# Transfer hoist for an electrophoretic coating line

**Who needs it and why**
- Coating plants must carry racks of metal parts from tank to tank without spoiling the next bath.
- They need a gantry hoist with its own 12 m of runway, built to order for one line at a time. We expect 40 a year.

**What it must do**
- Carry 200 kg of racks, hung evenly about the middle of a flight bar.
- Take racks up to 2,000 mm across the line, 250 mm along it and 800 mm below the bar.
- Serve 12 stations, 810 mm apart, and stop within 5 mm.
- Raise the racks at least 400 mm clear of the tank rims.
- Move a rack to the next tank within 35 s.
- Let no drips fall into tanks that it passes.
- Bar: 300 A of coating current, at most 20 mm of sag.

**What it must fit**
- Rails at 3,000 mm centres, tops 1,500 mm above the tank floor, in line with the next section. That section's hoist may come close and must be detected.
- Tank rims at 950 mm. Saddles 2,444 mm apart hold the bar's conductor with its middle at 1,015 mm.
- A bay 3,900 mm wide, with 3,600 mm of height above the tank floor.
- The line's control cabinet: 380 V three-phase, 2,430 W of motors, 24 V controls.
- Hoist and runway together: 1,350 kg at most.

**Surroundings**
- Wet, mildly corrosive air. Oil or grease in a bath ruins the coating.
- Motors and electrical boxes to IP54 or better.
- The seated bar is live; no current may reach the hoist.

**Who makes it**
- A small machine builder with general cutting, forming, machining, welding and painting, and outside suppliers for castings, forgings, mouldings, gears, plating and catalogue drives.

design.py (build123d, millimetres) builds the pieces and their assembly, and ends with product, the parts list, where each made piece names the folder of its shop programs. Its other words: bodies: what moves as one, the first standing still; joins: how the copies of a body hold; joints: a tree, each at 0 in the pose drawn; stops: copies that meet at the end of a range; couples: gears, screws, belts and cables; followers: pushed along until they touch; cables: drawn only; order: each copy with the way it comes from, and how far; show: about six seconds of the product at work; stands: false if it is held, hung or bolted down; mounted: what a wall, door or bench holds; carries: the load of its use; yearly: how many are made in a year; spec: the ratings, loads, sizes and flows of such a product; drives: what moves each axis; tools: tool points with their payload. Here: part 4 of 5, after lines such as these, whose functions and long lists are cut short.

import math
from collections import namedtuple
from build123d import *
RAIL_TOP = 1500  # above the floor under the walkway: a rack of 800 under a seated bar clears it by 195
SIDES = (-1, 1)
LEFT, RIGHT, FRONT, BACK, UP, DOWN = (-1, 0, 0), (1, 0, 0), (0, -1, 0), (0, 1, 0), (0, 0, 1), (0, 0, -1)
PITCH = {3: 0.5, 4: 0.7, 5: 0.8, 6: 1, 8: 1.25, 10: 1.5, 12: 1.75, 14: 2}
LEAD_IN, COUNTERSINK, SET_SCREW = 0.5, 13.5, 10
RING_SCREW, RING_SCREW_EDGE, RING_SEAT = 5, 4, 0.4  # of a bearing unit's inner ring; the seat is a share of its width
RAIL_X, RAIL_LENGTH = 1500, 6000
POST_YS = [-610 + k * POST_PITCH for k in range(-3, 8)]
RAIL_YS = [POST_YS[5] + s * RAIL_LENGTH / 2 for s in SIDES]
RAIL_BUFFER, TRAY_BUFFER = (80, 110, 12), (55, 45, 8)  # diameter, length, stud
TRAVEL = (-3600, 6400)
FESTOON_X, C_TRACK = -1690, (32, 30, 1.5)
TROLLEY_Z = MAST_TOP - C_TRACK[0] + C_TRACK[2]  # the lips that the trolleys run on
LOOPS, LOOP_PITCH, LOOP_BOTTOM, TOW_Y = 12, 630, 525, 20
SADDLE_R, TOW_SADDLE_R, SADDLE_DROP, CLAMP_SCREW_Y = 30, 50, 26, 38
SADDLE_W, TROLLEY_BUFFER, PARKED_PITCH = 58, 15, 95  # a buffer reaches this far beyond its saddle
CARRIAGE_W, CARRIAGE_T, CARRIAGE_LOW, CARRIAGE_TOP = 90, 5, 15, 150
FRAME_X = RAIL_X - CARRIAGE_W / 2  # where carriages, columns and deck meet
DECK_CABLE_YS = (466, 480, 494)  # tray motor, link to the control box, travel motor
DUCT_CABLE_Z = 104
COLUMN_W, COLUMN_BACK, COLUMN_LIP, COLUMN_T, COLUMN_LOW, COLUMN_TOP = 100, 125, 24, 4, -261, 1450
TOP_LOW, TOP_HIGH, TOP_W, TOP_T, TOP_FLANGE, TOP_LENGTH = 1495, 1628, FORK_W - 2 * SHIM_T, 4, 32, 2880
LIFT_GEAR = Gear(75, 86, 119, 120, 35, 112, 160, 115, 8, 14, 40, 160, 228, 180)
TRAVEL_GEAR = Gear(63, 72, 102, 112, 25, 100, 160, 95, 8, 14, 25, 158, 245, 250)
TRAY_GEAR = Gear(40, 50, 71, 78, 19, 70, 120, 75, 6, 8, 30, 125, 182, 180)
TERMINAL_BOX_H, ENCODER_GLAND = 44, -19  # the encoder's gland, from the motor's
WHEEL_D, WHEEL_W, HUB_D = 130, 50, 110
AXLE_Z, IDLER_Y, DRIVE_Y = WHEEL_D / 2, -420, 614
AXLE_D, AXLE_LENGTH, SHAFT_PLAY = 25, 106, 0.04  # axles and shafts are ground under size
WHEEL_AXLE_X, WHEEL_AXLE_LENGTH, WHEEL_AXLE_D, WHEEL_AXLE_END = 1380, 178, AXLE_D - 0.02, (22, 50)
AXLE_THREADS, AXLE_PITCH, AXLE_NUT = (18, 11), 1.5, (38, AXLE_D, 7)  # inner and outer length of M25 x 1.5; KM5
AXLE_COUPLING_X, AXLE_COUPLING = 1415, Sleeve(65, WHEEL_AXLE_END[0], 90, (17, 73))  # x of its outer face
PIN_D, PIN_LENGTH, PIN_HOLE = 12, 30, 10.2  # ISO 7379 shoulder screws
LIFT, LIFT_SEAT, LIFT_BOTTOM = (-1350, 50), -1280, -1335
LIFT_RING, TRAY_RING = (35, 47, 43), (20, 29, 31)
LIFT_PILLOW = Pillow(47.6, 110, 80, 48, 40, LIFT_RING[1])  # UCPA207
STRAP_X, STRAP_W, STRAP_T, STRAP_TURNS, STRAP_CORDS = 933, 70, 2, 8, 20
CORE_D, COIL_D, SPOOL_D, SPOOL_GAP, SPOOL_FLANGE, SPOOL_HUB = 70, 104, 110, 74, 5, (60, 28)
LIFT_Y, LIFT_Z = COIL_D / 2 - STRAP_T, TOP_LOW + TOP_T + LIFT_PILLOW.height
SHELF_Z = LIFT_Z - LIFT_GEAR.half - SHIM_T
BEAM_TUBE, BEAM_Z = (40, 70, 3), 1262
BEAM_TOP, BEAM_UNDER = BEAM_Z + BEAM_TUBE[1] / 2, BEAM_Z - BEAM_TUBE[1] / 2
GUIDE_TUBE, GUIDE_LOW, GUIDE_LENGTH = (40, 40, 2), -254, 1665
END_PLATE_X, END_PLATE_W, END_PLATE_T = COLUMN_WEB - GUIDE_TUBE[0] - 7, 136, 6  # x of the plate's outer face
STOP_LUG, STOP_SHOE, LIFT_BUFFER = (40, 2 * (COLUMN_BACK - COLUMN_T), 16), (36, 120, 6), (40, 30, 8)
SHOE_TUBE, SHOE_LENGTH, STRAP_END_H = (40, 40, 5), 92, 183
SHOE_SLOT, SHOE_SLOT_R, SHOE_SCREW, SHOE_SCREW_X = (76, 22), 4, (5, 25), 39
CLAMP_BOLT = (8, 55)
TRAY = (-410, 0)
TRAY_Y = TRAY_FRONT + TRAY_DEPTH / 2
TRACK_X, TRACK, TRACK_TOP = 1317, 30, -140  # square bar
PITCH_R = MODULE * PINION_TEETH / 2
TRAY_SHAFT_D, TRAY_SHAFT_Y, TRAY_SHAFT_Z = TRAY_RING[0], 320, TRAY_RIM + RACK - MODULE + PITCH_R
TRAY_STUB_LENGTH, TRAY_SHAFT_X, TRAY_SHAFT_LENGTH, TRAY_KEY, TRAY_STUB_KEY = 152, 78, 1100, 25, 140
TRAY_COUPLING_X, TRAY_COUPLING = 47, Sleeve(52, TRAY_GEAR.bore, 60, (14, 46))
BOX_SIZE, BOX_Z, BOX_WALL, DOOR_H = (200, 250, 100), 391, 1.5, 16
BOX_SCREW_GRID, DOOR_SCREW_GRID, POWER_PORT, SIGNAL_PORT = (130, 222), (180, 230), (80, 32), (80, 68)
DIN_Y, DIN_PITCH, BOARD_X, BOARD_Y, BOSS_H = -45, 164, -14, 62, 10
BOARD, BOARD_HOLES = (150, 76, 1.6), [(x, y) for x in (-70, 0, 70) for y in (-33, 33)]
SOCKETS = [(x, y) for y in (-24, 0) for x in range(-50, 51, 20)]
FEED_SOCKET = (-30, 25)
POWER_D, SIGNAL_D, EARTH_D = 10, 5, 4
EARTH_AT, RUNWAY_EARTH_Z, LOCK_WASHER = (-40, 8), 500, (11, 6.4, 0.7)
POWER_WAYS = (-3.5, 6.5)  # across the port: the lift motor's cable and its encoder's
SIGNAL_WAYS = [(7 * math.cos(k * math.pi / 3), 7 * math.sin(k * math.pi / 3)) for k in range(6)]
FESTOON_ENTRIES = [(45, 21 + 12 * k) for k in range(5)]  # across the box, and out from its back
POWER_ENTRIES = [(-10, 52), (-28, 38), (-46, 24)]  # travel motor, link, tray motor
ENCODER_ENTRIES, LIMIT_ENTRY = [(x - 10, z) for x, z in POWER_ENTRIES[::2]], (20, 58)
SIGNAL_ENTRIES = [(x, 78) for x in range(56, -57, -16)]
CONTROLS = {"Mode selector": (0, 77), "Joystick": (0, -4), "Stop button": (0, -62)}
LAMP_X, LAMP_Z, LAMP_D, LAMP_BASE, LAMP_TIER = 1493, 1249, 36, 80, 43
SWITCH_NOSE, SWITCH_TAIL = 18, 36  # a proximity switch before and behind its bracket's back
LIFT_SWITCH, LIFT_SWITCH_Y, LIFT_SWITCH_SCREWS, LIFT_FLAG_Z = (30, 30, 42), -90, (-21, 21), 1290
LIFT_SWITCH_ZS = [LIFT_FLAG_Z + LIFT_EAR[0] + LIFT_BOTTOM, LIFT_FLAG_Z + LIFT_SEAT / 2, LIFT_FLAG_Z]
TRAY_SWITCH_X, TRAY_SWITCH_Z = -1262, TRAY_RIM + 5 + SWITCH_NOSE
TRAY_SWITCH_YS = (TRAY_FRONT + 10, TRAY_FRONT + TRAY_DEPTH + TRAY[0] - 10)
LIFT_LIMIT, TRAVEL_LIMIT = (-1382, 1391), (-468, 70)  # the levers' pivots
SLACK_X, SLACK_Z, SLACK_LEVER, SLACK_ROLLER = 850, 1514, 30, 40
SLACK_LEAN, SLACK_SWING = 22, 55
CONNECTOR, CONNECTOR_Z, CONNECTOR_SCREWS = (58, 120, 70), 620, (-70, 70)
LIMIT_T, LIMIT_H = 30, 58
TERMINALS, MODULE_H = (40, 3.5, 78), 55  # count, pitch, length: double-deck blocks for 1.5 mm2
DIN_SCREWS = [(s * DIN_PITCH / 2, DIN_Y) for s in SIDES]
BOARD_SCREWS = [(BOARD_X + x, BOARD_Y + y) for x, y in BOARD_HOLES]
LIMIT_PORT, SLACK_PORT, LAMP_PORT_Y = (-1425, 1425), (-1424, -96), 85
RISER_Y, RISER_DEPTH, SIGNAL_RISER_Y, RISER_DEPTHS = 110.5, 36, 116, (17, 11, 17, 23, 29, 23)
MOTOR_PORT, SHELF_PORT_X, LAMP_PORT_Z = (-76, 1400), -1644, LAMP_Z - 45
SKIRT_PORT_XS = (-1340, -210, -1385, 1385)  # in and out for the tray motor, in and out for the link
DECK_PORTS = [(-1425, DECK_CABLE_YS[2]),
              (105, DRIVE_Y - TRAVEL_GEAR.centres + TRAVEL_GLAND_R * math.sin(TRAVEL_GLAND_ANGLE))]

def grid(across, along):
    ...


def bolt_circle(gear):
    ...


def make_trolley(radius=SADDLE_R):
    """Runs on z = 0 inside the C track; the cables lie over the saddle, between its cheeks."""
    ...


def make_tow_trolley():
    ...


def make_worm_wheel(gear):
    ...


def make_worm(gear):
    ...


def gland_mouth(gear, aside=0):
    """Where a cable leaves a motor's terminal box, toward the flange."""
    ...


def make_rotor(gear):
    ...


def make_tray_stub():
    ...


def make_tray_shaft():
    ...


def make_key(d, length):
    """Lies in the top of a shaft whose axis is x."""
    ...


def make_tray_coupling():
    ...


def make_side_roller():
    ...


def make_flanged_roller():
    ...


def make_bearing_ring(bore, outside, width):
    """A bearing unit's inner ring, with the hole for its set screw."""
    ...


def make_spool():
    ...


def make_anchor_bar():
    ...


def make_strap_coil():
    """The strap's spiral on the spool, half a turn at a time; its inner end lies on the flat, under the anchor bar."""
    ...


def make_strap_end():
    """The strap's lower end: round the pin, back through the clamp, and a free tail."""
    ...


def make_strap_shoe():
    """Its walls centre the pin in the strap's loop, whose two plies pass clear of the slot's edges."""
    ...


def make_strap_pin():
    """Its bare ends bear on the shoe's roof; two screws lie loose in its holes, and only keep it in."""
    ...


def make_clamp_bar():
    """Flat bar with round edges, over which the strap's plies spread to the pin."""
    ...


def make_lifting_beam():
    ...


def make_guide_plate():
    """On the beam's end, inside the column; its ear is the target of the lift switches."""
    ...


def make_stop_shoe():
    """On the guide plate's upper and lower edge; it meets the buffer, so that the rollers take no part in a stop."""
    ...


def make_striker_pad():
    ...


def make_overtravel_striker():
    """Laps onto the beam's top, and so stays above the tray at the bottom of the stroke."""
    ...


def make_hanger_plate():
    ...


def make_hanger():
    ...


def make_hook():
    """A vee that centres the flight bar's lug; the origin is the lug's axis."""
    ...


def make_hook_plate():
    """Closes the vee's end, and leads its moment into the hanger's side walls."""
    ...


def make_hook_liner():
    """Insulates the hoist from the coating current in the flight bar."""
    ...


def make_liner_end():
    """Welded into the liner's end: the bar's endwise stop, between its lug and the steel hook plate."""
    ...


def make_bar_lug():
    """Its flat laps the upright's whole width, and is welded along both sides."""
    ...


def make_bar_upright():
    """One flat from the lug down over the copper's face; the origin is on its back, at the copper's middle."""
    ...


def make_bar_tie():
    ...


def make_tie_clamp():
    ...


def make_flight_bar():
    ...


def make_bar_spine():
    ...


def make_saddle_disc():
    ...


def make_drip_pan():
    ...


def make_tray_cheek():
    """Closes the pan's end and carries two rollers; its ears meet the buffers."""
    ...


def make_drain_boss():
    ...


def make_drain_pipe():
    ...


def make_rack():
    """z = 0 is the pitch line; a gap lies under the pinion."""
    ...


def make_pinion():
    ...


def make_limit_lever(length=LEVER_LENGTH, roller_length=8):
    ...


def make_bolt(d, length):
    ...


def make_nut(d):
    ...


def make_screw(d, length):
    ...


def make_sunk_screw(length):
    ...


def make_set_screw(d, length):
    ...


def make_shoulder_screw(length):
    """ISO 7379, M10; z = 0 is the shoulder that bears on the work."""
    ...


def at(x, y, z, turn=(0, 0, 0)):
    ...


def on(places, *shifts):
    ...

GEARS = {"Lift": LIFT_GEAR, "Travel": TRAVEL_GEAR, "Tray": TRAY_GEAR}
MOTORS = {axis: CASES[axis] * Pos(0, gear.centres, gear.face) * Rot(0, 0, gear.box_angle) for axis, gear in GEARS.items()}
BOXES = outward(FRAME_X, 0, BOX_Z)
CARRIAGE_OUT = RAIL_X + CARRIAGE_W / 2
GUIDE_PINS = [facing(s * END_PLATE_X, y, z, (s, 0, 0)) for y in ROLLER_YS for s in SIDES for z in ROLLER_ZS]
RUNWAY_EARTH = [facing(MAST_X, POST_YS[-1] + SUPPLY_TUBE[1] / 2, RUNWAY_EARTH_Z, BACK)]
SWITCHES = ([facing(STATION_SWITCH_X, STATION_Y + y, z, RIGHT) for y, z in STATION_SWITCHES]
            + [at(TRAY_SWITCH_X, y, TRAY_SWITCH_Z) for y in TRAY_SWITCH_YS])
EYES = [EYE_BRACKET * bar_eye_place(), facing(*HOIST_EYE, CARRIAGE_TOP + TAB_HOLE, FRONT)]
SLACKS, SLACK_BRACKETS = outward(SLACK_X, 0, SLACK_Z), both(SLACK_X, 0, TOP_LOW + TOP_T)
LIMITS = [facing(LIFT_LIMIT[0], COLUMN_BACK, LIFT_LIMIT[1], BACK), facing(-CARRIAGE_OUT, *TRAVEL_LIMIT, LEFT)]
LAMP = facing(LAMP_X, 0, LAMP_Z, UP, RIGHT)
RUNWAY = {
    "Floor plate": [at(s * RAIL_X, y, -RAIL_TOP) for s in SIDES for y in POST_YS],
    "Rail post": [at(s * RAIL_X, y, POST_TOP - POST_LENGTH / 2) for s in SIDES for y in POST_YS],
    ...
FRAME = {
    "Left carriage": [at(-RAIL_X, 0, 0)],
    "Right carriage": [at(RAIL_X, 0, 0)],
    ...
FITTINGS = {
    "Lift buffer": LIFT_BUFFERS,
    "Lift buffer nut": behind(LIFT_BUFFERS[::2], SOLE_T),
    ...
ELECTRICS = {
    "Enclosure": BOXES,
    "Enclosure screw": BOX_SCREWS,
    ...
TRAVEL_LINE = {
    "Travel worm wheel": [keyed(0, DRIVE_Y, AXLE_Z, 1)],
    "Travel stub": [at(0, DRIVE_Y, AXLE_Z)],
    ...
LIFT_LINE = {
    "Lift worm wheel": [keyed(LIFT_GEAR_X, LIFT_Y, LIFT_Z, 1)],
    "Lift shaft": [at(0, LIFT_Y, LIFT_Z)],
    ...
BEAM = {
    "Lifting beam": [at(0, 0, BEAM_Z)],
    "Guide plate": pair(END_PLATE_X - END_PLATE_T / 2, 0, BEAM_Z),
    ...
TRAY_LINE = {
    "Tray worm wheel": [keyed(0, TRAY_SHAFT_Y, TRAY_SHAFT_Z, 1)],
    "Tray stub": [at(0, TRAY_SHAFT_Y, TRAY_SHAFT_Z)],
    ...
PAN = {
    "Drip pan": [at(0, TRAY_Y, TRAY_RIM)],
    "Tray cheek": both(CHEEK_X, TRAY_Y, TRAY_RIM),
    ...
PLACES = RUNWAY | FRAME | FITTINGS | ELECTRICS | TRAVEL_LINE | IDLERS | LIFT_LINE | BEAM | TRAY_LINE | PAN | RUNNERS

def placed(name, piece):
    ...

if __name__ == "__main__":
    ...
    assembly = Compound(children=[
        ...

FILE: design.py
        *placed("Spool", make_spool()),  # Spool
        *placed("Spool set screw", make_set_screw(8, SET_SCREW)),  # Spool set screw
        *placed("Strap coil", make_strap_coil()),  # Strap coil
        *placed("Anchor bar", make_anchor_bar()),  # Anchor bar
        *placed("Anchor screw", make_sunk_screw(16)),  # Anchor screw
        *placed("Lift bearing ring", make_bearing_ring(*LIFT_RING)),  # Lift bearing ring
        *placed("Lift bearing screw", make_set_screw(RING_SCREW, RING_SCREW)),  # Lift bearing screw
        *placed("Lifting beam", make_lifting_beam()),  # Lifting beam
        *placed("Guide plate", make_guide_plate()),  # Guide plate
        *placed("Stop shoe", make_stop_shoe()),  # Stop shoe
        *placed("Overtravel striker", make_overtravel_striker()),  # Overtravel striker
        *placed("Striker pad", make_striker_pad()),  # Striker pad
        *placed("Guide pin", make_shoulder_screw(PIN_LENGTH)),  # Guide pin
        *placed("Guide pin nut", make_nut(10)),  # Guide pin nut
        *placed("Strap shoe", make_strap_shoe()),  # Strap shoe
        *placed("Strap end", make_strap_end()),  # Strap end
        *placed("Strap pin", make_strap_pin()),  # Strap pin
        *placed("Shoe screw", make_screw(*SHOE_SCREW)),  # Shoe screw
        *placed("Clamp bar", make_clamp_bar()),  # Clamp bar
        *placed("Clamp bolt", make_bolt(*CLAMP_BOLT)),  # Clamp bolt
        *placed("Clamp nut", make_nut(CLAMP_BOLT[0])),  # Clamp nut
        *placed("Hanger plate", make_hanger_plate()),  # Hanger plate
        *placed("Hanger", make_hanger()),  # Hanger
        *placed("Hook plate", make_hook_plate()),  # Hook plate
        *placed("Hook", make_hook()),  # Hook
        *placed("Hook liner", make_hook_liner()),  # Hook liner
        *placed("Liner end", make_liner_end()),  # Liner end
        *placed("Liner screw", make_sunk_screw(10)),  # Liner screw
        *placed("Hanger bolt", make_bolt(8, 100)),  # Hanger bolt
        *placed("Hanger nut", make_nut(8)),  # Hanger nut
        *placed("Bar lug", make_bar_lug()),  # Bar lug
        *placed("Bar upright", make_bar_upright()),  # Bar upright
        *placed("Bar tie", make_bar_tie()),  # Bar tie
        *placed("Tie clamp", make_tie_clamp()),  # Tie clamp
        *placed("Tie bolt", make_bolt(8, 60)),  # Tie bolt
        *placed("Tie nut", make_nut(8)),  # Tie nut
        *placed("Flight bar", make_flight_bar()),  # Flight bar
        *placed("Bar spine", make_bar_spine()),  # Bar spine
        *placed("Saddle disc", make_saddle_disc()),  # Saddle disc
        *placed("Bar bolt", make_bolt(8, 60)),  # Bar bolt
        *placed("Bar nut", make_nut(8)),  # Bar nut
        *placed("Spine bolt", make_bolt(6, 45)),  # Spine bolt
        *placed("Spine nut", make_nut(6)),  # Spine nut
        *placed("Tray worm wheel", make_worm_wheel(TRAY_GEAR)),  # Tray worm wheel
        *placed("Tray stub", make_tray_stub()),  # Tray stub
        *placed("Tray stub key", make_key(TRAY_GEAR.bore, TRAY_STUB_KEY)),  # Tray stub key
        *placed("Tray coupling", make_tray_coupling()),  # Tray coupling
        *placed("Tray shaft", make_tray_shaft()),  # Tray shaft
        *placed("Tray key", make_key(TRAY_SHAFT_D, TRAY_KEY)),  # Tray key
        *placed("Pinion", make_pinion()),  # Pinion
        *placed("Tray set screw", make_set_screw(8, SET_SCREW)),  # Tray set screw
        *placed("Tray bearing ring", make_bearing_ring(*TRAY_RING)),  # Tray bearing ring
        *placed("Tray bearing screw", make_set_screw(RING_SCREW, RING_SCREW)),  # Tray bearing screw
        *placed("Drip pan", make_drip_pan()),  # Drip pan
        *placed("Tray cheek", make_tray_cheek()),  # Tray cheek
        *placed("Drain boss", make_drain_boss()),  # Drain boss
        *placed("Drain pipe", make_drain_pipe()),  # Drain pipe
        *placed("Rack", make_rack()),  # Rack
        *placed("Rack screw", make_screw(5, 10)),  # Rack screw
        *placed("Tray pin", make_shoulder_screw(PIN_LENGTH)),  # Tray pin
        *placed("Tray pin nut", make_nut(10)),  # Tray pin nut
        *placed("Side roller", make_side_roller()),  # Side roller
        *placed("Flanged roller", make_flanged_roller()),  # Flanged roller
        *placed("Limit lever", make_limit_lever()),  # Limit lever
        *placed("Slack lever", make_limit_lever(SLACK_LEVER, SLACK_ROLLER)),  # Slack lever
        *placed("Tow trolley", make_tow_trolley()),  # Tow trolley
        *placed("Cable trolley", make_trolley()),  # Cable trolley
        *placed("Lift worm", make_worm(LIFT_GEAR)),  # Lift worm
        *placed("Lift motor rotor", make_rotor(LIFT_GEAR)),  # Lift motor rotor
        *placed("Travel worm", make_worm(TRAVEL_GEAR)),  # Travel worm
        *placed("Travel motor rotor", make_rotor(TRAVEL_GEAR)),  # Travel motor rotor
        *placed("Tray worm", make_worm(TRAY_GEAR)),  # Tray worm
        *placed("Tray motor rotor", make_rotor(TRAY_GEAR)),  # Tray motor rotor
    ])


# ---------------------------------------------------------------- what each piece is
STEEL, STAINLESS, SHAFT_STEEL = "mild steel S235", "stainless steel 304", "steel C45"
ORANGE, CREAM, GREY, BRIGHT = "#e2501e paint", "#d8d4b8 paint", "#b9bab6 paint", "stainless steel"
STRAP_GREEN, CABLE_ORANGE, EARTH_GREEN, RUBBER = "#17452f plastic", "#e8541c plastic", "#8fae2a plastic", "black rubber"


def made(material, finish, *names, folder=None, **more):
    return {name: {"folder": folder or name.lower().replace(" ", "_"), "material": material, "finish": finish, **more}
            for name in names}


def bought(what, *names, **more):
    return {name: {"bought": what, **more} for name in names}


def thread(d, pitch, start, end, male=False):
    return {"male": male, "d": d, "pitch": pitch, "from": start, "to": end}


def gearmotor(axis, what, kilos, case_finish):
    gear = GEARS[axis]
    taps = [thread(gear.screw, PITCH[gear.screw], (gear.width / 2, y, z), (gear.width / 2 - gear.tap, y, z))
            for y, z in bolt_circle(gear)]
    parts = {"gearbox": (0.17, case_finish), "worm wheel": (0.12, "bronze"), "worm": (0.04, "steel"),
             "motor stator": (0.39, ORANGE), "motor rotor": (0.17, "steel"), "brake": (0.08, "blackened steel"),
             "encoder": (0.01, "black plastic"), "motor cowl": (0.02, ORANGE)}  # share of the unit's mass, finish
    unit = {f"{axis} {name}": {"bought": what, "grams": round(1000 * kilos * share), "finish": finish}
            for name, (share, finish) in parts.items()}
    unit[f"{axis} gearbox"]["threads"] = taps
    return unit


def ring_tap(bore, outside, width):
    z = width - RING_SCREW_EDGE
    return [thread(RING_SCREW, PITCH[RING_SCREW], (-bore / 2, 0, z), (-outside / 2, 0, z))]


def buffer_stud(size):
    return [thread(size[2], PITCH[size[2]], (0, 0, 0), (0, 0, -2 * size[2]), male=True)]


PIECES = {
    **made(STAINLESS, BRIGHT, "Floor plate", "Rail post", "Rail", "Running strip", "Stringer", "Outrigger", "Brace",
           "Festoon post", "Supply post", "Festoon arm", "Flag bar", "End stop", "Limit cam", "Guide bar", "Keeper",
           "Idler spacer", "Drive spacer", "Roller sleeve", "Tray track", "Tray stop", "Guard hoop", "Guard post",
           "Guard baluster", "Knee rail", "Guard foot", "Anchor bar", "Lifting beam", "Guide plate",
           "Overtravel striker", "Strap shoe", "Strap pin", "Clamp bar", "Hanger plate", "Hanger", "Hook", "Bar lug",
           "Bar upright", "Bar tie", "Saddle disc", "Drip pan", "Tray cheek", "Drain boss", "Drain pipe", "Rack",
           "Hook plate", "Striker pad", "Guide nut bar", "Track shim", "Gearbox shim", "Head shim", "Post cap",
           "Gutter bracket", "Station strap", "Home vane", "Stop shoe", "Bar spine", "Tie clamp"),
    **made(STEEL, ORANGE, *FRAME, "Top beam", "Beam cover", "Head cap", "Station flag", "Slack bracket"),
    **made(STEEL, CREAM, "Station plate"),
    **made(SHAFT_STEEL, "zinc steel", "Idler axle", "Travel stub", "Travel shaft", "Travel coupling", "Drive hub",
           "Idler hub", "Lift stub", "Lift coupling", "Spool", "Tray stub", "Tray shaft", "Bearing housing",
           "Wheel axle"),
    **made(SHAFT_STEEL, "steel", "Lift shaft"),
    **made(SHAFT_STEEL, "blackened steel", "Pinion"),
    **made("TPU", "#b8791f plastic", "Drive tyre", "Idler tyre", folder="tyre"),
    **made("acetal (POM)", "white plastic", "Side roller", "Flanged roller"),
    **made("PP", "grey plastic", "Hook liner", "Liner end"),
    **made("PP", "#b3ab8c plastic", "Gutter", "Gutter end", "Gutter outlet"),
    **made("copper", "copper", "Flight bar"),
    **made("FR4", "green plastic", "Sensor board"),
    **gearmotor("Lift", "worm gearbox NMRV075 40:1 with motor IEC 90 1.5 kW 380 V 1400 rpm IP55, "
                        "brake 20 N m and encoder", 31, ORANGE),
    **gearmotor("Travel", "worm gearbox NMRV063 25:1 with motor IEC 80 0.75 kW 380 V 1400 rpm IP55, "
                          "brake 2 N m and encoder", 20, "#85878a paint"),
    **gearmotor("Tray", "worm gearbox NMRV040 30:1 with motor IEC 63 0.18 kW 380 V 1400 rpm IP55, "
                        "brake 4 N m and encoder", 8, "#85878a paint"),
    **bought("pillow block bearing UCPA207", "Lift bearing", grams=1250, finish="#4d5a58 paint",
             threads=[thread(14, PITCH[14], (0, s * LIFT_PILLOW.pitch / 2, -LIFT_PILLOW.height),
                             (0, s * LIFT_PILLOW.pitch / 2, 20 - LIFT_PILLOW.height)) for s in SIDES]),
    **bought("pillow block bearing UCPA207", "Lift bearing ring", grams=260, finish="steel", threads=ring_tap(*LIFT_RING)),
    **bought("pillow block bearing UCP204", "Tray bearing", grams=570, finish="#6f7472 paint"),
    **bought("pillow block bearing UCP204", "Tray bearing ring", grams=85, finish="steel", threads=ring_tap(*TRAY_RING)),
    **bought("self-aligning ball bearing 2205-2RS", "Drive inner ring", "Drive outer ring", grams=80, finish="steel"),
    **bought("BEARING 6205", "Idler inner ring", "Idler outer ring"),
    **bought("nylon-sleeve gear coupling NL2, bores 19 and 20", "Tray coupling", grams=480, finish="#c79a1c plastic",
             threads=[thread(8, PITCH[8], (-TRAY_GEAR.bore / 2, 0, z), (-TRAY_COUPLING.d / 2, 0, z))
                      for z in TRAY_COUPLING.screws]),
    **bought("flexible spider coupling, size 28, 95 N m, bores 22 and 25", "Axle coupling", grams=1400, finish="steel",
             threads=[thread(8, PITCH[8], (-AXLE_COUPLING.bore / 2, 0, z), (-AXLE_COUPLING.d / 2, 0, z))
                      for z in AXLE_COUPLING.screws]),
    **bought("self-locking shaft nut KM5, M25 x 1.5", "Axle nut", finish="steel", material=SHAFT_STEEL,
             threads=[thread(AXLE_D, AXLE_PITCH, (0, 0, 0), (0, 0, AXLE_NUT[2]))]),
    **bought("parallel key DIN 6885 A 8x7x32", "Shaft end key", finish="steel", material=SHAFT_STEEL),
    **bought("parallel key DIN 6885 A 6x6x32", "Axle key", finish="steel", material=SHAFT_STEEL),
    **bought("parallel key DIN 6885 A 10x8x100", "Lift key", finish="steel", material=SHAFT_STEEL),
    **bought("parallel key DIN 6885 A 10x8x70", "Spool key", finish="steel", material=SHAFT_STEEL),
    **bought("parallel key DIN 6885 A 8x7x200", "Travel stub key", finish="steel", material=SHAFT_STEEL),
    **bought("parallel key DIN 6885 A 8x7x45", "Coupling key", "Wheel key", finish="steel", material=SHAFT_STEEL),
    **bought("parallel key DIN 6885 A 6x6x140", "Tray stub key", finish="steel", material=SHAFT_STEEL),
    **bought("parallel key DIN 6885 A 6x6x25", "Tray key", finish="steel", material=SHAFT_STEEL),
    **bought("polyester webbing 70 x 2, 30 kN, wound end", "Strap coil", finish=STRAP_GREEN, material="fabric", grams=210),
    **bought("polyester webbing 70 x 2, 30 kN, looped end", "Strap end", finish=STRAP_GREEN, material="fabric", grams=50),
    **bought("polyurethane buffer 80 x 110, M12 stud", "Rail buffer", finish="#c79a1c plastic", grams=450,
             threads=buffer_stud(RAIL_BUFFER)),
    **bought("polyurethane buffer 55 x 45, M8 stud", "Tray buffer", finish="#c79a1c plastic", grams=130,
             threads=buffer_stud(TRAY_BUFFER)),
    **bought("polyurethane buffer 40 x 30, M8 stud", "Lift buffer", finish="black plastic", grams=60,
             threads=buffer_stud(LIFT_BUFFER)),
    **bought("festoon C track 30 x 32 x 1.5, 6 m", "Festoon track", finish=BRIGHT, material=STAINLESS),
    **bought("festoon cable trolley for C 30, with buffers", "Cable trolley", finish="zinc steel", grams=260),

    **bought("festoon end clamp for C 30", "End clamp", finish="zinc steel", grams=240,
             threads=[thread(8, PITCH[8], (0, CLAMP_SCREW_Y, 0), (0, CLAMP_SCREW_Y, 28))]),
    **bought("festoon towing trolley for C 30, with buffers", "Tow trolley", finish="zinc steel", grams=480),
    **bought("heavy-duty connector, 64 poles, 500 V 10 A, in its housing", "Supply connector", finish=GREY, grams=620),
    **bought("steel enclosure 200 x 250 x 100, IP65", "Enclosure", finish=GREY, grams=1700,
             threads=[thread(d, PITCH[d], (x, y, z), (x, y, z - deep))
                      for d, z, deep, spots in ((5, BOX_SIZE[2], 14, grid(*DOOR_SCREW_GRID)),
                                                (5, BOSS_H, 9, DIN_SCREWS), (3, BOSS_H, 9, BOARD_SCREWS))
                      for x, y in spots]),
    # The doors come with a foamed-in gasket, which isn't drawn
    **bought("enclosure door 200 x 250, plain", "Junction door", finish=GREY, grams=800),
    **bought("enclosure door 200 x 250, three 22.5 holes", "Control door", finish=GREY, grams=790),
    **bought("snap-in cable entry grommet plate, 19 ways", "Entry grommet", finish=RUBBER, material="rubber EPDM"),
    **bought("snap-in cable entry grommet plate, 1 way", "Control entry grommet", finish=RUBBER, material="rubber EPDM"),
    **bought("membrane grommet 25 x 5.5, 2 ways", "Junction grommet", finish=RUBBER, material="rubber EPDM"),
    **bought("membrane grommet 25 x 5.5, 6 ways", "Signal grommet", finish=RUBBER, material="rubber EPDM"),
    **bought("membrane grommet 25 x 5.5, unpierced", "Blind grommet", finish=RUBBER, material="rubber EPDM"),
    **bought("membrane grommet 25 x 5.5, 1 way", "Control grommet", finish=RUBBER, material="rubber EPDM"),
    **bought("40 double-deck terminal blocks 500 V 16 A, with earth terminal, on DIN rail", "Terminal strip",
             finish="grey plastic", grams=480),
    **{name: {"bought": f"22 mm {what}, 24 V 3 A", "finish": finish, "grams": 70,
              "threads": [thread(22, 1, (0, 0, 0), (0, 0, -14), male=True)]}
       for name, what, finish in (("Mode selector", "selector switch", "chrome"),
                                  ("Joystick", "four-way joystick switch", "black plastic"),
                                  ("Stop button", "emergency stop button", "#5a1512 plastic"))},
    **bought("lock nut M22 x 1", "Control nut", finish="black plastic", grams=3,
             threads=[thread(22, 1, (0, 0, 0), (0, 0, 4))]),
    **bought("signal tower 36 mm, 24 V 2 W", "Lamp base", finish="black plastic", grams=90,
             threads=[thread(12, PITCH[12], (0, 0, 0), (0, 0, -18), male=True)]),
    **bought("signal tower 36 mm, 24 V 2 W", "Green lamp", finish="#1f8a4c plastic", grams=35),
    **bought("signal tower 36 mm, 24 V 2 W", "Red lamp", finish="#a82a2a plastic", grams=35),
    **bought("signal tower 36 mm, 24 V 2 W", "Lamp cap", finish="dark grey plastic", grams=35),
    **bought("inductive proximity switch M18 x 1, 12 mm, PNP 24 V", "Proximity switch", finish="nickel", grams=55,
             threads=[thread(18, 1, (0, 0, 0), (0, 0, -SWITCH_NOSE), male=True)]),
    **bought("photoelectric sensor M18 x 1, background suppression, to 1 m, PNP 24 V", "Photo sensor",
             finish="nickel", grams=55, threads=[thread(18, 1, (0, 0, 0), (0, 0, -SWITCH_NOSE), male=True)]),
    **bought("lock nut M18 x 1", "Sensor nut", finish="nickel", grams=8, threads=[thread(18, 1, (0, 0, 0), (0, 0, 4))]),
    **bought("inductive block switch 30 x 30, 15 mm, PNP 24 V", "Lift switch", finish="black plastic", grams=70),
    **bought("roller lever limit switch, 24 V 3 A, IP67", "Limit switch", finish="dark grey plastic", grams=120),
    **bought("roller lever limit switch, 24 V 3 A, IP67", "Limit lever", finish="zinc steel", grams=25),
    **bought("limit switch, short lever, wide roller, 24 V 3 A", "Slack switch", finish="dark grey plastic", grams=120),
    **bought("limit switch, short lever, wide roller, 24 V 3 A", "Slack lever", finish="black plastic", grams=25),
    **bought("rubber grommet 25 x 4", "Grommet", finish=RUBBER, material="rubber EPDM"),
    **bought("rubber grommet 25 x 5", "Shelf grommet", finish=RUBBER, material="rubber EPDM"),
    **bought("rubber grommet 12 x 4", "Small grommet", finish=RUBBER, material="rubber EPDM"),
    **bought("stainless shoulder screw ISO 7379 12 x 30, M10", "Guide pin", "Tray pin", finish=BRIGHT, material=STAINLESS,
             threads=[thread(10, PITCH[10], (0, 0, 0), (0, 0, -16), male=True)]),
    **bought("wide washer ISO 7093 10.5 x 30 x 2.5", "Slot washer", finish=BRIGHT, material=STAINLESS),
    **bought("polypropylene countersunk screw M6 x 10", "Liner screw", finish="grey plastic", material="PP",
             threads=[thread(6, PITCH[6], (0, 0, -3.7), (0, 0, -10), male=True)]),
    **bought("toothed lock washer DIN 6798 A 6.4", "Earth lock washer", "Runway lock washer", finish=BRIGHT,
             material=STAINLESS),
    # A2-70, set with thread lock
    **{name: {"bought": standard, "finish": BRIGHT} for standard, *names in (
        ("ISO4017 M14x20", "Lift bearing bolt"),
        ("ISO4017 M12x25", "Column bolt"),
        ("ISO4017 M10x25", "Corner bolt"),
        ("ISO4017 M10x30", "Tray bearing bolt", "Lift gear bolt"),
        ("ISO4017 M10x70", "Side pin"),
        ("ISO7089 M10", "Roller washer"),
        ("ISO4017 M8x16", "Travel gear bolt"),
        ("ISO4017 M8x20", "Guard bolt", "Track screw"),
        ("ISO4017 M8x60", "Bar bolt", "Tie bolt"),  # the tie's with 6 N m
        ("ISO4017 M8x55", "Clamp bolt"),  # 18 N m, and again after the proof load
        ("ISO4017 M8x45", "Tray stop screw"),
        ("ISO4017 M8x100", "Hanger bolt"),  # 6 N m, as the plates overhang the beam
        ("ISO4017 M6x12", "Enclosure screw", "Tray gear bolt"),
        ("ISO4017 M6x16", "Guide screw"),
        ("ISO4017 M6x20", "Earth stud"),
        ("ISO4017 M6x30", "Station screw"),  # 2 N m
        ("ISO4017 M6x45", "Spine bolt"),
        ("ISO4017 M6x55", "Runway earth stud"),
        ("ISO4017 M5x10", "Keeper screw"),
        ("ISO4017 M5x12", "Housing screw"),
        ("ISO4017 M5x20", "Jack screw"),
        ("ISO10642 M6x16", "Anchor screw"),
        ("ISO7045 M5x10", "Terminal screw", "Rack screw"),
        ("ISO7045 M5x25", "Door screw", "Shoe screw"),
        ("ISO7045 M4x8", "Lift switch screw", "Connector screw", "Cover screw", "Slack bracket screw"),
        ("ISO7045 M4x35", "Limit screw", "Slack switch screw"),
        ("ISO7045 M3x8", "Board screw"),
        ("ISO4026 M8x10", "Travel set screw", "Lift set screw", "Spool set screw", "Tray set screw", "End clamp screw",
         "Axle set screw"),
        ("ISO4026 M5x5", "Lift bearing screw", "Tray bearing screw"),
        ("ISO4032 M12", "Rail buffer nut", "Lamp nut", "Column nut"),
        ("ISO4032 M10", "Corner nut", "Side pin nut", "Guide pin nut", "Tray pin nut", "Tray bearing nut", "Lift gear nut"),
        ("ISO4032 M8", "Guard nut", "Hanger nut", "Bar nut", "Tie nut", "Lift buffer nut", "Clamp nut"),
        ("ISO4032 M6", "Enclosure nut", "Earth nut", "Runway earth nut", "Spine nut")) for name in names},
}


# ---------------------------------------------------------------- bodies and joints
def copies(name, *numbers):
    """The names of those copies of a piece, or of all."""
    return [f"{name}-{k}" for k in numbers or range(1, len(PLACES[name]) + 1)]


def all_of(*tables):
    return [copy for table in tables for name in table for copy in copies(name)]


def place_of(copy):
    name, _, number = copy.rpartition("-")
    return PLACES[name][int(number) - 1]


def axis_of(copy):
    return [round(v, 6) for v in place_of(copy).z_axis.direction]


def point(x, y, z):
    return at(x, y, z).position


def hinge(body, carrier, copy):
    """That body turns about the copy's own axis."""
    return {"name": body, "type": "hinge", "on": carrier, "moves": body, "at": place_of(copy).position, "axis": axis_of(copy)}


def slide(name, carrier, body, where, axis, stroke):
    return {"name": name, "type": "slide", "on": carrier, "moves": body, "at": where, "axis": axis, "range": stroke}


GUIDE_ROLLERS, TRAY_ROLLERS = copies("Flanged roller")[:len(GUIDE_PINS)], copies("Flanged roller")[len(GUIDE_PINS):]
ROLLERS = {copy: body for body, some in (("portal", copies("Side roller")), ("beam", GUIDE_ROLLERS), ("tray", TRAY_ROLLERS))
           for copy in some}
LEVERS = dict(zip(("lift limit", "travel limit"), copies("Limit lever")))
SLACK_LEVERS = dict(zip(("left slack lever", "right slack lever"), copies("Slack lever")))
TROLLEYS = {f"trolley {k}": (LOOPS - k) * (LOOP_PITCH - PARKED_PITCH) / TRAVEL[1] if k else 1
            for k in range(LOOPS)}  # each one's share of the travel
BODIES = {
    "runway": all_of(RUNWAY),
    "portal": all_of(FRAME, FITTINGS, ELECTRICS),
    "beam": all_of(BEAM),
    "tray": all_of(PAN),
    "travel shaft": all_of(TRAVEL_LINE),
    "lift shaft": all_of(LIFT_LINE),
    "tray shaft": all_of(TRAY_LINE),
    **{f"idler {k}": [f"Idler hub-{k}", f"Idler tyre-{k}", *copies("Idler outer ring", 2 * k - 1, 2 * k)] for k in (1, 2)},
    **{f"{axis.lower()} rotor": [f"{axis} worm-1", f"{axis} motor rotor-1"] for axis in GEARS},
    **{copy.lower(): [copy] for copy in ROLLERS},
    **{body: [copy] for body, copy in (LEVERS | SLACK_LEVERS).items()},
    **{body: [copy] for body, copy in zip(TROLLEYS, all_of(("Tow trolley", "Cable trolley")))},
}
JOINTS = [
    slide("travel", "runway", "portal", point(RAIL_X, DRIVE_Y, 0), BACK, TRAVEL) | {"lifts_off": True},
    slide("lift", "portal", "beam", point(0, 0, BEAM_Z), UP, LIFT),
    slide("tray", "portal", "tray", point(0, TRAY_Y, TRACK_TOP), BACK, TRAY),
    *[hinge(f"{axis.lower()} shaft", "portal", f"{axis} worm wheel-1") for axis in GEARS],
    *[hinge(f"{axis.lower()} rotor", "portal", f"{axis} motor rotor-1") for axis in GEARS],
    *[hinge(f"idler {k}", "portal", f"Idler hub-{k}") for k in (1, 2)],
    *[hinge(copy.lower(), carrier, copy) for copy, carrier in ROLLERS.items()],
    *[hinge(body, "portal", copy) | {"range": [-45, 0]} for body, copy in LEVERS.items()],
    # A strap's pull holds its lever, which swings only once the beam has landed.
    *[hinge(body, "portal", copy) | {"range": sorted((0, s * SLACK_SWING)), "holds_by": "load", "after": {"lift": LIFT[0]}}
      for (body, copy), s in zip(SLACK_LEVERS.items(), SIDES)],
    *[slide(body, "runway", body, place_of(BODIES[body][0]).position, BACK, [share * end for end in TRAVEL])
      for body, share in TROLLEYS.items()],
]
COUPLES = [
    {"follows": "travel shaft", "drive": "travel", "ratio": -math.degrees(2 / WHEEL_D), "friction": True,
     "between": ["Drive tyre-2", "Running strip-3"]},
    {"follows": "lift shaft", "drive": "lift", "ratio": -math.degrees(2 / (COIL_D - STRAP_T)), "cable": True},
    {"follows": "tray shaft", "drive": "tray", "ratio": math.degrees(1 / PITCH_R), "between": ["Pinion-2", "Rack-2"]},
    *[{"follows": f"{axis.lower()} rotor", "drive": f"{axis.lower()} shaft", "ratio": gear.ratio, "unit": True,
       "between": [f"{axis} worm-1", f"{axis} worm wheel-1"]} for axis, gear in GEARS.items()],
    *[{"follows": body, "drive": "travel", "ratio": share, "cable": True} for body, share in TROLLEYS.items()],
]


# ---------------------------------------------------------------- joins
def joined(how, these, those):
    """Joins copies in turn; each of the shorter list takes an equal run of the longer one."""
    these, those = (copies(some) if isinstance(some, str) else some for some in (these, those))
    count = max(len(these), len(those))
    return [[these[k * len(these) // count], those[k * len(those) // count], how] for k in range(count)]


def to_lengths(these, lengths, how="weld"):
    """Joins copies to whichever of the runway's two lengths passes them."""
    return [[length, copy, how] for copy in these for length, y in zip(lengths, RAIL_YS)
            if abs(place_of(copy).position.Y - y) <= RAIL_LENGTH / 2]


POSTS = len(POST_YS)
LEFT_CAPS, RIGHT_CAPS = copies("Post cap")[:POSTS], copies("Post cap")[POSTS:]
LEFT_POSTS, RIGHT_POSTS = copies("Rail post")[:POSTS], copies("Rail post")[POSTS:]
CARRIAGES, COLUMNS, HEADS, FEET = ([f"Left {name}-1", f"Right {name}-1"]
                                   for name in ("carriage", "column", "head", "foot bracket"))
# MIG fillets on the painted frame, TIG on stainless, with 309L filler where the two steels meet; hot air on PP
WELDS = [
    ("Rail post", "Floor plate"), ("Running strip", "Rail"), ("Outrigger", LEFT_POSTS), ("Brace", LEFT_POSTS),
    ("Brace", "Outrigger"), (copies("Festoon post") + ["Supply post-1"], "Outrigger"),
    ("Festoon arm", copies("Festoon post") + ["Supply post-1"]), ("Station flag", "Station plate"),
    *[(copies(name, 1, 3), copies(name, 2, 4)) for name in ("Rail", "Running strip")],  # butts, ground flush
    ("Post cap", "Rail post"), ("Gutter bracket", LEFT_POSTS), ("Home vane", ["Flag bar-1"]),
    (["Gutter-1"], ["Gutter-2"]), ("Gutter end", "Gutter"), ("Gutter outlet", "Gutter end"), ("Liner end", "Hook liner"),
    ("End stop", "Running strip"), ("Limit cam", copies("Rail", 1, 2)),
    ("Left nose", CARRIAGES), ("Right nose", CARRIAGES[::-1]), ("Crossbeam", CARRIAGES), ("Carriage web", CARRIAGES),
    ("Left nose", "Carriage web"), (copies("Right nose", 2, 1), "Carriage web"),
    ("Cable loop", COLUMNS), ("Tray switch rib", "Tray switch bracket"),
    ("Crossbeam cap", "Crossbeam"), ("Deck", "Carriage web"), ("Cable duct", "Deck"), ("Travel gear plate", "Deck"),
    ("Tray gear plate", "Deck"), ("Bearing arm", "Deck"), ("Track hanger", "Deck"), ("Tray switch bracket", "Deck"),
    ("Column sole", COLUMNS), (HEADS, COLUMNS), ("Haunch", HEADS), (FEET, COLUMNS), ("Stop lug", COLUMNS),
    ("Head cheek", HEADS), ("Head cheek", COLUMNS), ("Head cheek", "Haunch"),
    ("Motor shelf", "Left column"), ("Motor shelf", "Left head"), ("Tow arm", "Left column"),
    ("Switch tab", "Left carriage"), ("Eye bracket", ["Column sole-1"]), ("Column ledge", COLUMNS),
    ("Lamp tab", "Right column"), ("Station bracket", "Left carriage"),
    ("Guard post", "Guard hoop"), ("Guard baluster", "Guard hoop"), ("Guard baluster", "Knee rail"),
    (copies("Knee rail", 1, 3), "Guard hoop"), (copies("Knee rail", 1, 2, 2, 3), "Guard post"),
    (copies("Guard foot", 1, 4), "Guard hoop"), (copies("Guard foot", 2, 3), "Guard post"),
    ("Guide plate", "Lifting beam"), ("Overtravel striker", "Lifting beam"), ("Strap shoe", "Lifting beam"),
    ("Hanger", copies("Hanger plate", 1, 2)), ("Hook plate", "Hanger"), ("Hook", "Hook plate"),
    ("Striker pad", "Overtravel striker"), ("Stop shoe", "Guide plate"), ("Bar lug", "Bar upright"),
    ("Tie clamp", "Bar tie"), ("Tray cheek", "Drip pan"), ("Drain boss", "Drip pan"), ("Drain pipe", "Drain boss"),
]
JOINS = [
    *[join for these, those in WELDS for join in joined("weld", these, those)],
    *to_lengths(LEFT_CAPS, copies("Rail", 1, 2)), *to_lengths(RIGHT_CAPS, copies("Rail", 3, 4)),
    *to_lengths(copies("Gutter bracket"), copies("Gutter"), "rests"),
    *to_lengths(LEFT_POSTS, copies("Stringer", 1, 2)), *to_lengths(RIGHT_POSTS, copies("Stringer", 3, 4)),
    *to_lengths(copies("Festoon arm"), copies("Festoon track")),
    *[join for names, how in ((("Festoon post", "Supply post"), "weld"), (("Station plate",), "clamp"))
      for bars in ((1, 2), (3, 4)) for join in to_lengths(all_of(names), copies("Flag bar", *bars), how)],
    *joined("overmould", "Drive tyre", "Drive hub"), *joined("overmould", "Idler tyre", "Idler hub"),
    *joined("press", "Idler outer ring", "Idler hub"),
    *joined("rests", "Bar lug", "Hook liner"),
    *joined("tie", "Strap coil", "Spool"),  # no knot: wound on, over its screwed anchor bar
    *joined("tie", "Strap end", "Strap pin"),  # no knot: a loop that the clamp bars close
    *joined("snap", all_of(("Entry grommet", "Signal grommet", "Control entry grommet", "Blind grommet")), "Enclosure"),
]


# ---------------------------------------------------------------- cables
def lead(d, *corners, body="portal", finish=RUBBER):
    """A cable on one body, through corners that are rounded to 3.2 diameters."""
    ways = [(b - a).normalized() for a, b in zip(corners, corners[1:])]
    through = [[body, corners[0], ways[0]]]
    for corner, a, b in zip(corners[1:], ways, ways[1:]):
        run = 3.2 * d * max(math.tan(math.radians(a.get_angle(b)) / 2), 0.2)
        through += [[body, corner - a * run, a], [body, corner + b * run, b]]
    return {"d": d, "finish": finish, "through": through + [[body, corners[-1], ways[-1]]]}


def local(place, *points):
    return [spot.position for spot in on([place], *points)]


def gland(axis, aside):
    return local(MOTORS[axis], gland_mouth(GEARS[axis], aside))[0]


def from_terminals(box, entry, z):
    """From the terminals' underside down through the box's floor to that height."""
    return local(box, (entry[0], DIN_Y - TERMINALS[2] / 2, entry[1]), (entry[0], z - BOX_Z, entry[1]))


def festoon(k):
    """One of the five cables that lie side by side from the junction box to the supply connector."""
    start, low = from_terminals(BOXES[0], FESTOON_ENTRIES[k], 245)
    aside = (2 - k) * (POWER_D + 1)
    x, top = FESTOON_X + aside, TROLLEY_Z - SADDLE_DROP + POWER_D / 2 + 0.5
    through = [["portal", start, DOWN], ["portal", low, DOWN], ["portal", low + (0, -36, -36), FRONT],
               ["portal", low + (0, -72, 0), UP], ["portal", low + (0, -72, 230), UP]]
    for n, body in enumerate([*TROLLEYS, "runway"]):
        y, r = TOW_Y + n * LOOP_PITCH, (SADDLE_R if n else TOW_SADDLE_R) + POWER_D / 2 + 1
        through += [[body, point(x, y - r, top - r + 6), (0, 0.15, 1)], [body, point(x, y, top), BACK],
                    [body, point(x, y + r, top - r + 6), (0, 0.15, -1)]]
        if n < LOOPS:
            through.append([body, point(x, y + LOOP_PITCH / 2, LOOP_BOTTOM), BACK])
    end = local(RUNWAY["Supply connector"][0], (-aside, CONNECTOR[1] / 2, 45))[0]
    return {"d": POWER_D, "finish": CABLE_ORANGE, "through": through + [["runway", end, DOWN]]}


def strap_fall(middle):
    d = STRAP_W / STRAP_CORDS
    xs = [middle + (k + 0.5) * d - STRAP_W / 2 for k in range(STRAP_CORDS)]
    return [{"d": d, "finish": STRAP_GREEN,
             "through": [["lift shaft", point(x, -STRAP_T / 2, LIFT_Z), DOWN],
                         ["portal", point(x, -STRAP_T / 2, LIFT_Z - 8), DOWN],
                         ["beam", point(x, -STRAP_T / 2, BEAM_TOP + STRAP_END_H), DOWN]]} for x in xs]


def column_lead(k, z, *onward):
    """Into the left column, and along its front corner to that height: four from the board, two from the terminals."""
    across, up = (port + way for port, way in zip(SIGNAL_PORT, SIGNAL_WAYS[k]))
    deep, high = RISER_DEPTHS[k], 32 + 6 * k
    if k < 4:
        x, y = BOARD_X + SOCKETS[2 + k][0], BOARD_Y + SOCKETS[2 + k][1]
        start = [(x, y, BOSS_H + BOARD[2]), (x, y, high)]
    else:
        start = [(across - 25, TERMINAL_TOP, high)]
    way = local(BOXES[0], *start, (across, up, high), (across, up, -deep),
                (SIGNAL_RISER_Y, up + math.copysign(80, z - BOX_Z), -deep), (SIGNAL_RISER_Y, z - BOX_Z, -deep))
    return lead(SIGNAL_D, *way, *onward)


def riser(box, z, aside=0, apart=0):
    """From the terminals' top into the column, and up its corner to that height."""
    across, up = POWER_PORT[0] + aside, POWER_PORT[1]
    return local(box, (across - 16, TERMINAL_TOP, 40), (across, up, 40), (across, up, -RISER_DEPTH),
                 (RISER_Y + apart, up + 120, -RISER_DEPTH), (RISER_Y + apart, z - BOX_Z, -RISER_DEPTH))


def floor_lead(k, z, *outside):
    """From a socket of the board down through the junction box's floor to that height."""
    (x, y), (across, out) = sorted(SOCKETS[:2] + SOCKETS[6:])[-1 - k], SIGNAL_ENTRIES[k]
    way = local(BOXES[0], (BOARD_X + x, BOARD_Y + y, BOSS_H + BOARD[2]), (BOARD_X + x, BOARD_Y + y, out),
                (across, DIN_Y, out), (across, z - BOX_Z, out))
    return lead(SIGNAL_D, *way, *outside)


def plug(place, straight=30):
    """A sensor cable's last two corners."""
    return local(place, (0, 0, SWITCH_TAIL + straight), (0, 0, SWITCH_TAIL))


def into_deck(box, entry, x, y, above=0):
    """From a box back along the carriage, and through the deck's skirt at x to the duct."""
    lying, duct = CARRIAGE_TOP + POWER_D + above, DUCT_CABLE_Z + above
    start, low = from_terminals(box, entry, lying)
    return [start, low, point(low.X, 170, lying), point(x, 270, lying), point(x, 370, duct), point(x, y, duct)]


def motor_leads(d, way, entries, apart, aside):
    """To the lift, travel and tray motor: the power cables, or the encoders' that run beside them."""
    lift, travel, tray = (gland(axis, aside) for axis in GEARS)
    port_y, over, duct = MOTOR_PORT[0] - way, 180 + apart, DUCT_CABLE_Z + apart
    (down_x, down_y), (up_x, up_y) = ((x, y + apart) for x, y in DECK_PORTS)
    return [
        lead(d, *riser(BOXES[0], MOTOR_PORT[1] - 45, way, apart), point(RISER_DEPTH - FRAME_X, port_y, MOTOR_PORT[1]),
             point(SHELF_PORT_X, port_y, MOTOR_PORT[1]), point(SHELF_PORT_X, port_y, SHELF_Z + 25),
             lift + (0, 36, -70), lift + (0, 36, 0), lift),
        lead(d, *from_terminals(BOXES[0], entries[0], over), point(-FRAME_X - entries[0][1], down_y, over),
             point(down_x, down_y, over), point(down_x, down_y, duct), point(200, down_y, duct), point(200, up_y, duct),
             point(up_x, up_y, duct), point(up_x, up_y, over), point(travel.X, travel.Y, over), travel),
        lead(d, *into_deck(BOXES[0], entries[1], SKIRT_PORT_XS[0], DECK_CABLE_YS[0], apart),
             point(SKIRT_PORT_XS[1], DECK_CABLE_YS[0], duct), point(SKIRT_PORT_XS[1], tray.Y, duct),
             tray + (0, 0, -50), tray),
    ]


def switch_top(place, out, straight=22):
    """A limit switch cable's last two corners."""
    return local(place, (0, LIMIT_H + straight, out), (0, LIMIT_H, out))


SIGNAL_X, CONTACTS_Z = -FRAME_X - SIGNAL_ENTRIES[0][1], BOX_SIZE[2] + DOOR_H - 30
TERMINAL_TOP = DIN_Y + TERMINALS[2] / 2
BAR_EYE_PLUG = plug(EYES[0], 20)
BAR_EYE_LEAD_Z = BAR_EYE_PLUG[0].Z - RAIL_TOP
# (x, height over the top beam's floor): the slack-strap switches' lead lies along the front wall until it is past the spool
SLACK_LEAD = [(SLACK_PORT[0], 22), (SLACK_PORT[0] + 30, 22), (SLACK_PORT[0] + 70, SIGNAL_D / 2), (-SLACK_X, SIGNAL_D / 2)]
CABLES = [
    *[festoon(k) for k in range(len(FESTOON_ENTRIES))],
    *motor_leads(POWER_D, POWER_WAYS[0], POWER_ENTRIES[::2], 0, 0),
    *motor_leads(SIGNAL_D, POWER_WAYS[1], ENCODER_ENTRIES, (POWER_D + SIGNAL_D) / 2, ENCODER_GLAND),
    lead(POWER_D, *into_deck(BOXES[0], POWER_ENTRIES[1], SKIRT_PORT_XS[2], DECK_CABLE_YS[1]),
         *into_deck(BOXES[1], POWER_ENTRIES[1], SKIRT_PORT_XS[3], DECK_CABLE_YS[1])[::-1]),
    *[column_lead(k, z + math.copysign(45, BOX_Z - z),
                  point(RISER_DEPTHS[k] - FRAME_X, LIFT_SWITCH_Y - LIFT_SWITCH[0] / 2, z))
      for k, z in enumerate(LIFT_SWITCH_ZS)],
    column_lead(3, BAR_EYE_LEAD_Z, point(-END_PLATE_X, LIFT_SWITCH_Y, BAR_EYE_LEAD_Z),
                point(BAR_EYE_PLUG[0].X, LIFT_SWITCH_Y, BAR_EYE_LEAD_Z), *BAR_EYE_PLUG),
    # The safety chain, on the terminals: lift overtravel, both slack-strap switches, travel limit
    column_lead(4, LIMIT_PORT[1], point(LIMIT_PORT[0], COLUMN_BACK + 20, LIMIT_PORT[1]),
                point(LIMIT_PORT[0], COLUMN_BACK + 20, LIFT_LIMIT[1] + LIMIT_H + 22), *switch_top(LIMITS[0], 20)),
    column_lead(5, TOP_LOW - 70, point(*SLACK_PORT, TOP_LOW - 20),
                *[point(x, SLACK_PORT[1], TOP_LOW + TOP_T + z) for x, z in SLACK_LEAD],
                point(-SLACK_X, SLACK_PORT[1], SLACK_Z + LIMIT_H + 22), *switch_top(SLACKS[0], 22)),
    lead(SIGNAL_D, *switch_top(SLACKS[0], 8)[::-1], *switch_top(SLACKS[1], 8)),
    lead(SIGNAL_D, *from_terminals(BOXES[0], LIMIT_ENTRY, TRAVEL_LIMIT[1] + LIMIT_H + 42),
         point(-CARRIAGE_OUT - 15, -LIMIT_ENTRY[0], TRAVEL_LIMIT[1] + LIMIT_H + 42), *switch_top(LIMITS[1], 15, 42)),
    *[floor_lead(k, 185 + 8 * k, point(plug(place, straight)[0].X, place.position.Y, 185 + 8 * k), *plug(place, straight))
      for k, (place, straight) in enumerate(zip(SWITCHES, (32, 20, 20, 20, 44)))],
    *[floor_lead(5 + k, 192 + 7 * k, point(SIGNAL_X, y + 50, 192 + 7 * k),
                 point(TRAY_SWITCH_X, y + 50, 192 + 7 * k), point(TRAY_SWITCH_X, y, 192 + 7 * k), plug(place)[1])
      for k, (y, place) in enumerate(zip(TRAY_SWITCH_YS, SWITCHES[-2:]))],
    floor_lead(7, 213, point(SIGNAL_X, 560, 213), *plug(EYES[1])),
    lead(SIGNAL_D, *local(ELECTRICS["Sensor board"][0], (*FEED_SOCKET, BOARD[2]), (*FEED_SOCKET, 30),
                          (-66, FEED_SOCKET[1], 30), (-56, TERMINAL_TOP - BOARD_Y, 30))),
    lead(SIGNAL_D, *local(BOXES[1], (*CONTROLS["Stop button"], CONTACTS_Z), (*CONTROLS["Stop button"], BOSS_H + MODULE_H))),
    lead(SIGNAL_D, *local(BOXES[1], *[(0, TERMINAL_TOP - 2, z) for z in (CONTACTS_Z, BOSS_H + MODULE_H)])),  # joystick
    lead(SIGNAL_D, *local(BOXES[1], (*CONTROLS["Mode selector"], CONTACTS_Z), (*CONTROLS["Mode selector"], 45),
                          (0, TERMINAL_TOP, 45))),
    lead(SIGNAL_D, *riser(BOXES[1], LAMP_PORT_Z - 60), point(FRAME_X - 25, LAMP_PORT_Y, LAMP_PORT_Z),
         point(LAMP_X, LAMP_PORT_Y, LAMP_PORT_Z), point(LAMP_X, 0, LAMP_PORT_Z), *local(LAMP, (0, 0, -18))),
    *[lead(EARTH_D, *local(box, *way), finish=EARTH_GREEN) for box in BOXES for way in (
        [(EARTH_AT[0], TERMINAL_TOP, 35), (*EARTH_AT, 35), (*EARTH_AT, 16)],  # to the stud
        [(-66, DIN_Y, BOSS_H + MODULE_H), (-66, DIN_Y, BOX_SIZE[2] + DOOR_H - BOX_WALL)])],  # to the door
    lead(EARTH_D, *local(RUNWAY["Supply connector"][0], (0, -CONNECTOR[1] / 2, 35)),
         *local(RUNWAY_EARTH[0], (0, 0, 35), (0, 0, 15)), body="runway", finish=EARTH_GREEN),
    *strap_fall(-STRAP_X), *strap_fall(STRAP_X),
]


# ---------------------------------------------------------------- order of assembly
def put(what, way=UP, travel=300):
    """One step: copies, or all copies of a piece, come from that way."""
    return {"put": copies(what) if isinstance(what, str) else what, "from": way, "travel": travel}


def lead_in(what, *moves):
    return {"put": what, "path": moves}


def on_side(name, side):
    """The copies before (-1) or behind (1) the columns' middle."""
    return [copy for copy in copies(name) if place_of(copy).position.Y * side > 0]


def axial(what, travel=30, sense=1):
    """Copies that go in along their own axes, as screws do: a step for each way."""
    names = copies(what) if isinstance(what, str) else what
    ways = dict.fromkeys(tuple(axis_of(copy)) for copy in names)
    return [put([copy for copy in names if tuple(axis_of(copy)) == way], [sense * v for v in way], travel) for way in ways]


def group(name, first, *steps):
    return {"group": name, "steps": [{"put": first}, *steps]}


def gear_unit(axis):
    return [f"{name}-1" for name, piece in PIECES.items() if piece.get("bought") == PIECES[f"{axis} gearbox"]["bought"]]


def bearing(name, *numbers):
    return copies(name, *numbers) + copies(f"{name} ring", *numbers)


def running_gear(k, side):
    """One carriage's wheels; each tyre is formed on its hub, in the mould."""
    out, inward, inner, outer = (side, 0, 0), (-side, 0, 0), 2 * k - 1, 2 * k

    def from_below(shift, *names):
        return lead_in(list(names), (side * shift, 0, 0), (0, 0, -200))

    return [
        group(f"idler {k}", [f"Idler hub-{k}"], {"put": [f"Idler tyre-{k}"], "in_place": "poured"},
              put([f"Idler outer ring-{inner}", f"Idler inner ring-{inner}"], inward, 30),
              put([f"Idler outer ring-{outer}", f"Idler inner ring-{outer}"], out, 30)),
        put([f"@idler {k}"], DOWN, 150), put(copies("Idler spacer", inner, outer), DOWN, 100),
        put([f"Idler axle-{k}"], out, 120), put([f"Keeper-{k}"], UP, 100),
        put([f"Travel coupling-{k}"], out, 100), put([f"Coupling key-{k}"], out, 100),
        group(f"half shaft {k}", [f"Travel shaft-{k}"], put([f"Shaft end key-{k}"], UP, 20)),
        from_below(50, f"@half shaft {k}"), from_below(37, f"Axle coupling-{k}"), put([f"Axle key-{k}"], out, 200),
        group(f"drive wheel {k}", [f"Drive hub-{k}"], {"put": [f"Drive tyre-{k}"], "in_place": "poured"}),
        put([f"@drive wheel {k}"], DOWN, 150), from_below(-25, f"Drive spacer-{3 * k - 2}"),
        group(f"inner bearing {k}", [f"Bearing housing-{inner}"],
              put([f"Drive inner ring-{inner}", f"Drive outer ring-{inner}"], out, 30)),
        from_below(-20, f"@inner bearing {k}"), *axial(copies("Housing screw", *range(8 * k - 7, 8 * k - 3))),
        from_below(-10, f"Drive spacer-{3 * k}"), put([f"Axle nut-{inner}"], DOWN, 200),
        group(f"wheel axle {k}", [f"Wheel axle-{k}"], put([f"Wheel key-{k}"], UP, 20),
              put([f"Drive spacer-{3 * k - 1}"], out, 60),
              put([f"Drive inner ring-{outer}", f"Drive outer ring-{outer}"], out, 60), put([f"Axle nut-{outer}"], out, 30)),
        put([f"@wheel axle {k}"], out, WHEEL_AXLE_LENGTH), put([f"Bearing housing-{outer}"], out, 60),
        *axial(copies("Housing screw", *range(8 * k - 3, 8 * k + 1))),
    ]


def slack_switch(k):
    return [group(f"slack switch {k}", [f"Slack bracket-{k}"], *axial([f"Slack switch-{k}", f"Slack lever-{k}"]),
                  *axial(copies("Slack switch screw", 2 * k - 1, 2 * k), 60)),
            lead_in([f"@slack switch {k}"], (0, -5, 0), (0, 0, 200))]


def tray_drive(k, side):
    out, inward = (side, 0, 0), (-side, 0, 0)
    near, far = (2, 1) if side < 0 else (3, 4)
    return [
        put([f"Tray coupling-{k}"], out, 40),
        group(f"pinion shaft {k}", [f"Tray shaft-{k}"], put(bearing("Tray bearing", near), inward, 150),
              put(bearing("Tray bearing", far), out, 150), put(copies("Tray key", 2 * k - 1, 2 * k), UP, 20),
              put([f"Pinion-{k}"], out, 60)),
        lead_in([f"@pinion shaft {k}"], (side * 34, 0, 0), (0, -100, 0)),
    ]


def hanger(k, side):
    return [group(f"hanger {k}", [f"Hanger plate-{k}"], put([f"Hanger-{k}"], DOWN),
                  *[put([f"{name}-{k}"], (-side, 0, 0)) for name in ("Hook plate", "Hook")],
                  group(f"liner {k}", [f"Hook liner-{k}"], put([f"Liner end-{k}"])), put([f"@liner {k}"], (-side, 0, 0)),
                  *axial(copies("Liner screw", 2 * k - 1, 2 * k), 80)),
            put([f"@hanger {k}"], DOWN)]


def column_steps(k, side, *extras):
    past_eye = (0, -45, 0), (-200 * side, 0, 0)
    return group(f"column {k}", [COLUMNS[k - 1]], put([f"Stop lug-{k}"]), put([f"Column ledge-{k}"], (side, 0, 0)),
                 put([f"Column sole-{k}"], DOWN), put([HEADS[k - 1]]), put([f"Head cheek-{k}"], BACK),
                 put([f"Haunch-{k}"]), put([FEET[k - 1]], FRONT),
                 lead_in(copies("Cable loop", 2 * k - 1, 2 * k), (0, -30 * side, 0), (-150 * side, 0, 0)), *extras,
                 lead_in([f"Guide bar-{k}"], *past_eye), put([f"Guide nut bar-{k}"], UP, GUIDE_LENGTH + 250),
                 *[lead_in([f"Lift buffer-{n}"], (0, 0, up), *past_eye) for n, up in ((2 * k - 1, 20), (2 * k, -20))],
                 *axial([f"Lift buffer nut-{k}"]),
                 *axial(copies("Guide screw", *range(5 * k - 3, 5 * k + 1))))


BASE_STEPS = [
    put("Cable duct", DOWN), put("Travel gear plate", DOWN), put("Tray gear plate", FRONT), put("Bearing arm", FRONT),
    put("Tray switch bracket", FRONT), put("Tray switch rib", FRONT), put("Track hanger", BACK),
    group("left carriage", CARRIAGES[:1], put(["Carriage web-1"], RIGHT), put("Station bracket", LEFT)),
    group("right carriage", CARRIAGES[1:], put(["Carriage web-2"], LEFT)),
    put(["@left carriage"], LEFT), put(["@right carriage"], RIGHT),
    put(["Left nose-1", "Right nose-1"], FRONT), put(["Left nose-2", "Right nose-2"], BACK),
    put("Crossbeam"), *axial("Crossbeam cap"), put("Switch tab"),
    *axial("Proximity switch"), *axial(["Photo sensor-2"]), *axial(copies("Sensor nut", *range(1, 8), 9)),
    put(gear_unit("Travel")), *axial("Travel gear bolt"),
    group("travel stub", ["Travel stub-1"], put("Travel stub key", UP, 20)), put(["@travel stub"], RIGHT, 200),
    *running_gear(1, -1), *running_gear(2, 1), *axial("Travel set screw"), *axial("Axle set screw"),
    *axial("Keeper screw"), *axial("Slot washer"), *axial("Roller sleeve"), *axial("Side roller"), *axial("Roller washer"),
    *axial("Side pin", 80), *axial("Side pin nut"), *axial("Jack screw"),
]
COLUMN_STEPS = [
    column_steps(1, -1, put("Motor shelf", LEFT), put("Tow arm", LEFT), put("Eye bracket", DOWN),
                 lead_in(copies("Lift switch"), (0, 10, 0), (150, 0, 0)), *axial("Lift switch screw")),
    column_steps(2, 1, put("Lamp tab", RIGHT)),
    group("columns and beam", ["Lifting beam-1"], put(["Guide plate-1"], LEFT), put(["Guide plate-2"], RIGHT),
          put("Overtravel striker"), put("Striker pad"), put("Strap shoe"), *axial("Stop shoe"),
          *axial(GUIDE_ROLLERS, 50), *axial("Guide pin", 60), *axial("Guide pin nut"),
          put(["@column 1"], LEFT), put(["@column 2"], RIGHT)),
    put(["@columns and beam"], UP, 700), *axial("Column bolt", 120), *axial("Column nut", 20),
    *axial(copies("Guide screw", 1, 6)),
    lead_in(["Photo sensor-1"], [25 * v for v in axis_of("Photo sensor-1")], (200, 0, 150)), *axial(["Sensor nut-8"]),
]
TRAY_STEPS = [
    put("Track shim", UP, 30), put("Tray track", BACK, 1200), *axial("Track screw"),
    group("tray", ["Drip pan-1"], put(["Tray cheek-1"], LEFT), put(["Tray cheek-2"], RIGHT), put("Drain boss", DOWN),
          put("Drain pipe", DOWN), put("Rack"), *axial("Rack screw"), *axial(TRAY_ROLLERS, 50),
          *axial("Tray pin", 60), *axial("Tray pin nut")),
    put(["@tray"], BACK, 750),
    *[step for k, way in enumerate(2 * (FRONT, BACK), 1) for step in (
        group(f"tray stop {k}", [f"Tray stop-{k}"], *axial([f"Tray buffer-{k}"])), put([f"@tray stop {k}"], way, 150))],
    *axial("Tray stop screw", 50),
    put(gear_unit("Tray")), *axial("Tray gear bolt"),
    group("tray stub", ["Tray stub-1"], put("Tray stub key", UP, 20)), put(["@tray stub"], LEFT, 130),
    *tray_drive(1, -1), *tray_drive(2, 1), *axial("Tray bearing bolt", 50),
    lead_in(copies("Tray bearing nut"), (0, 0, -52), (25, 0, 0), (0, -900, 0)),
    *axial("Tray set screw"), *axial("Tray bearing screw"),
]
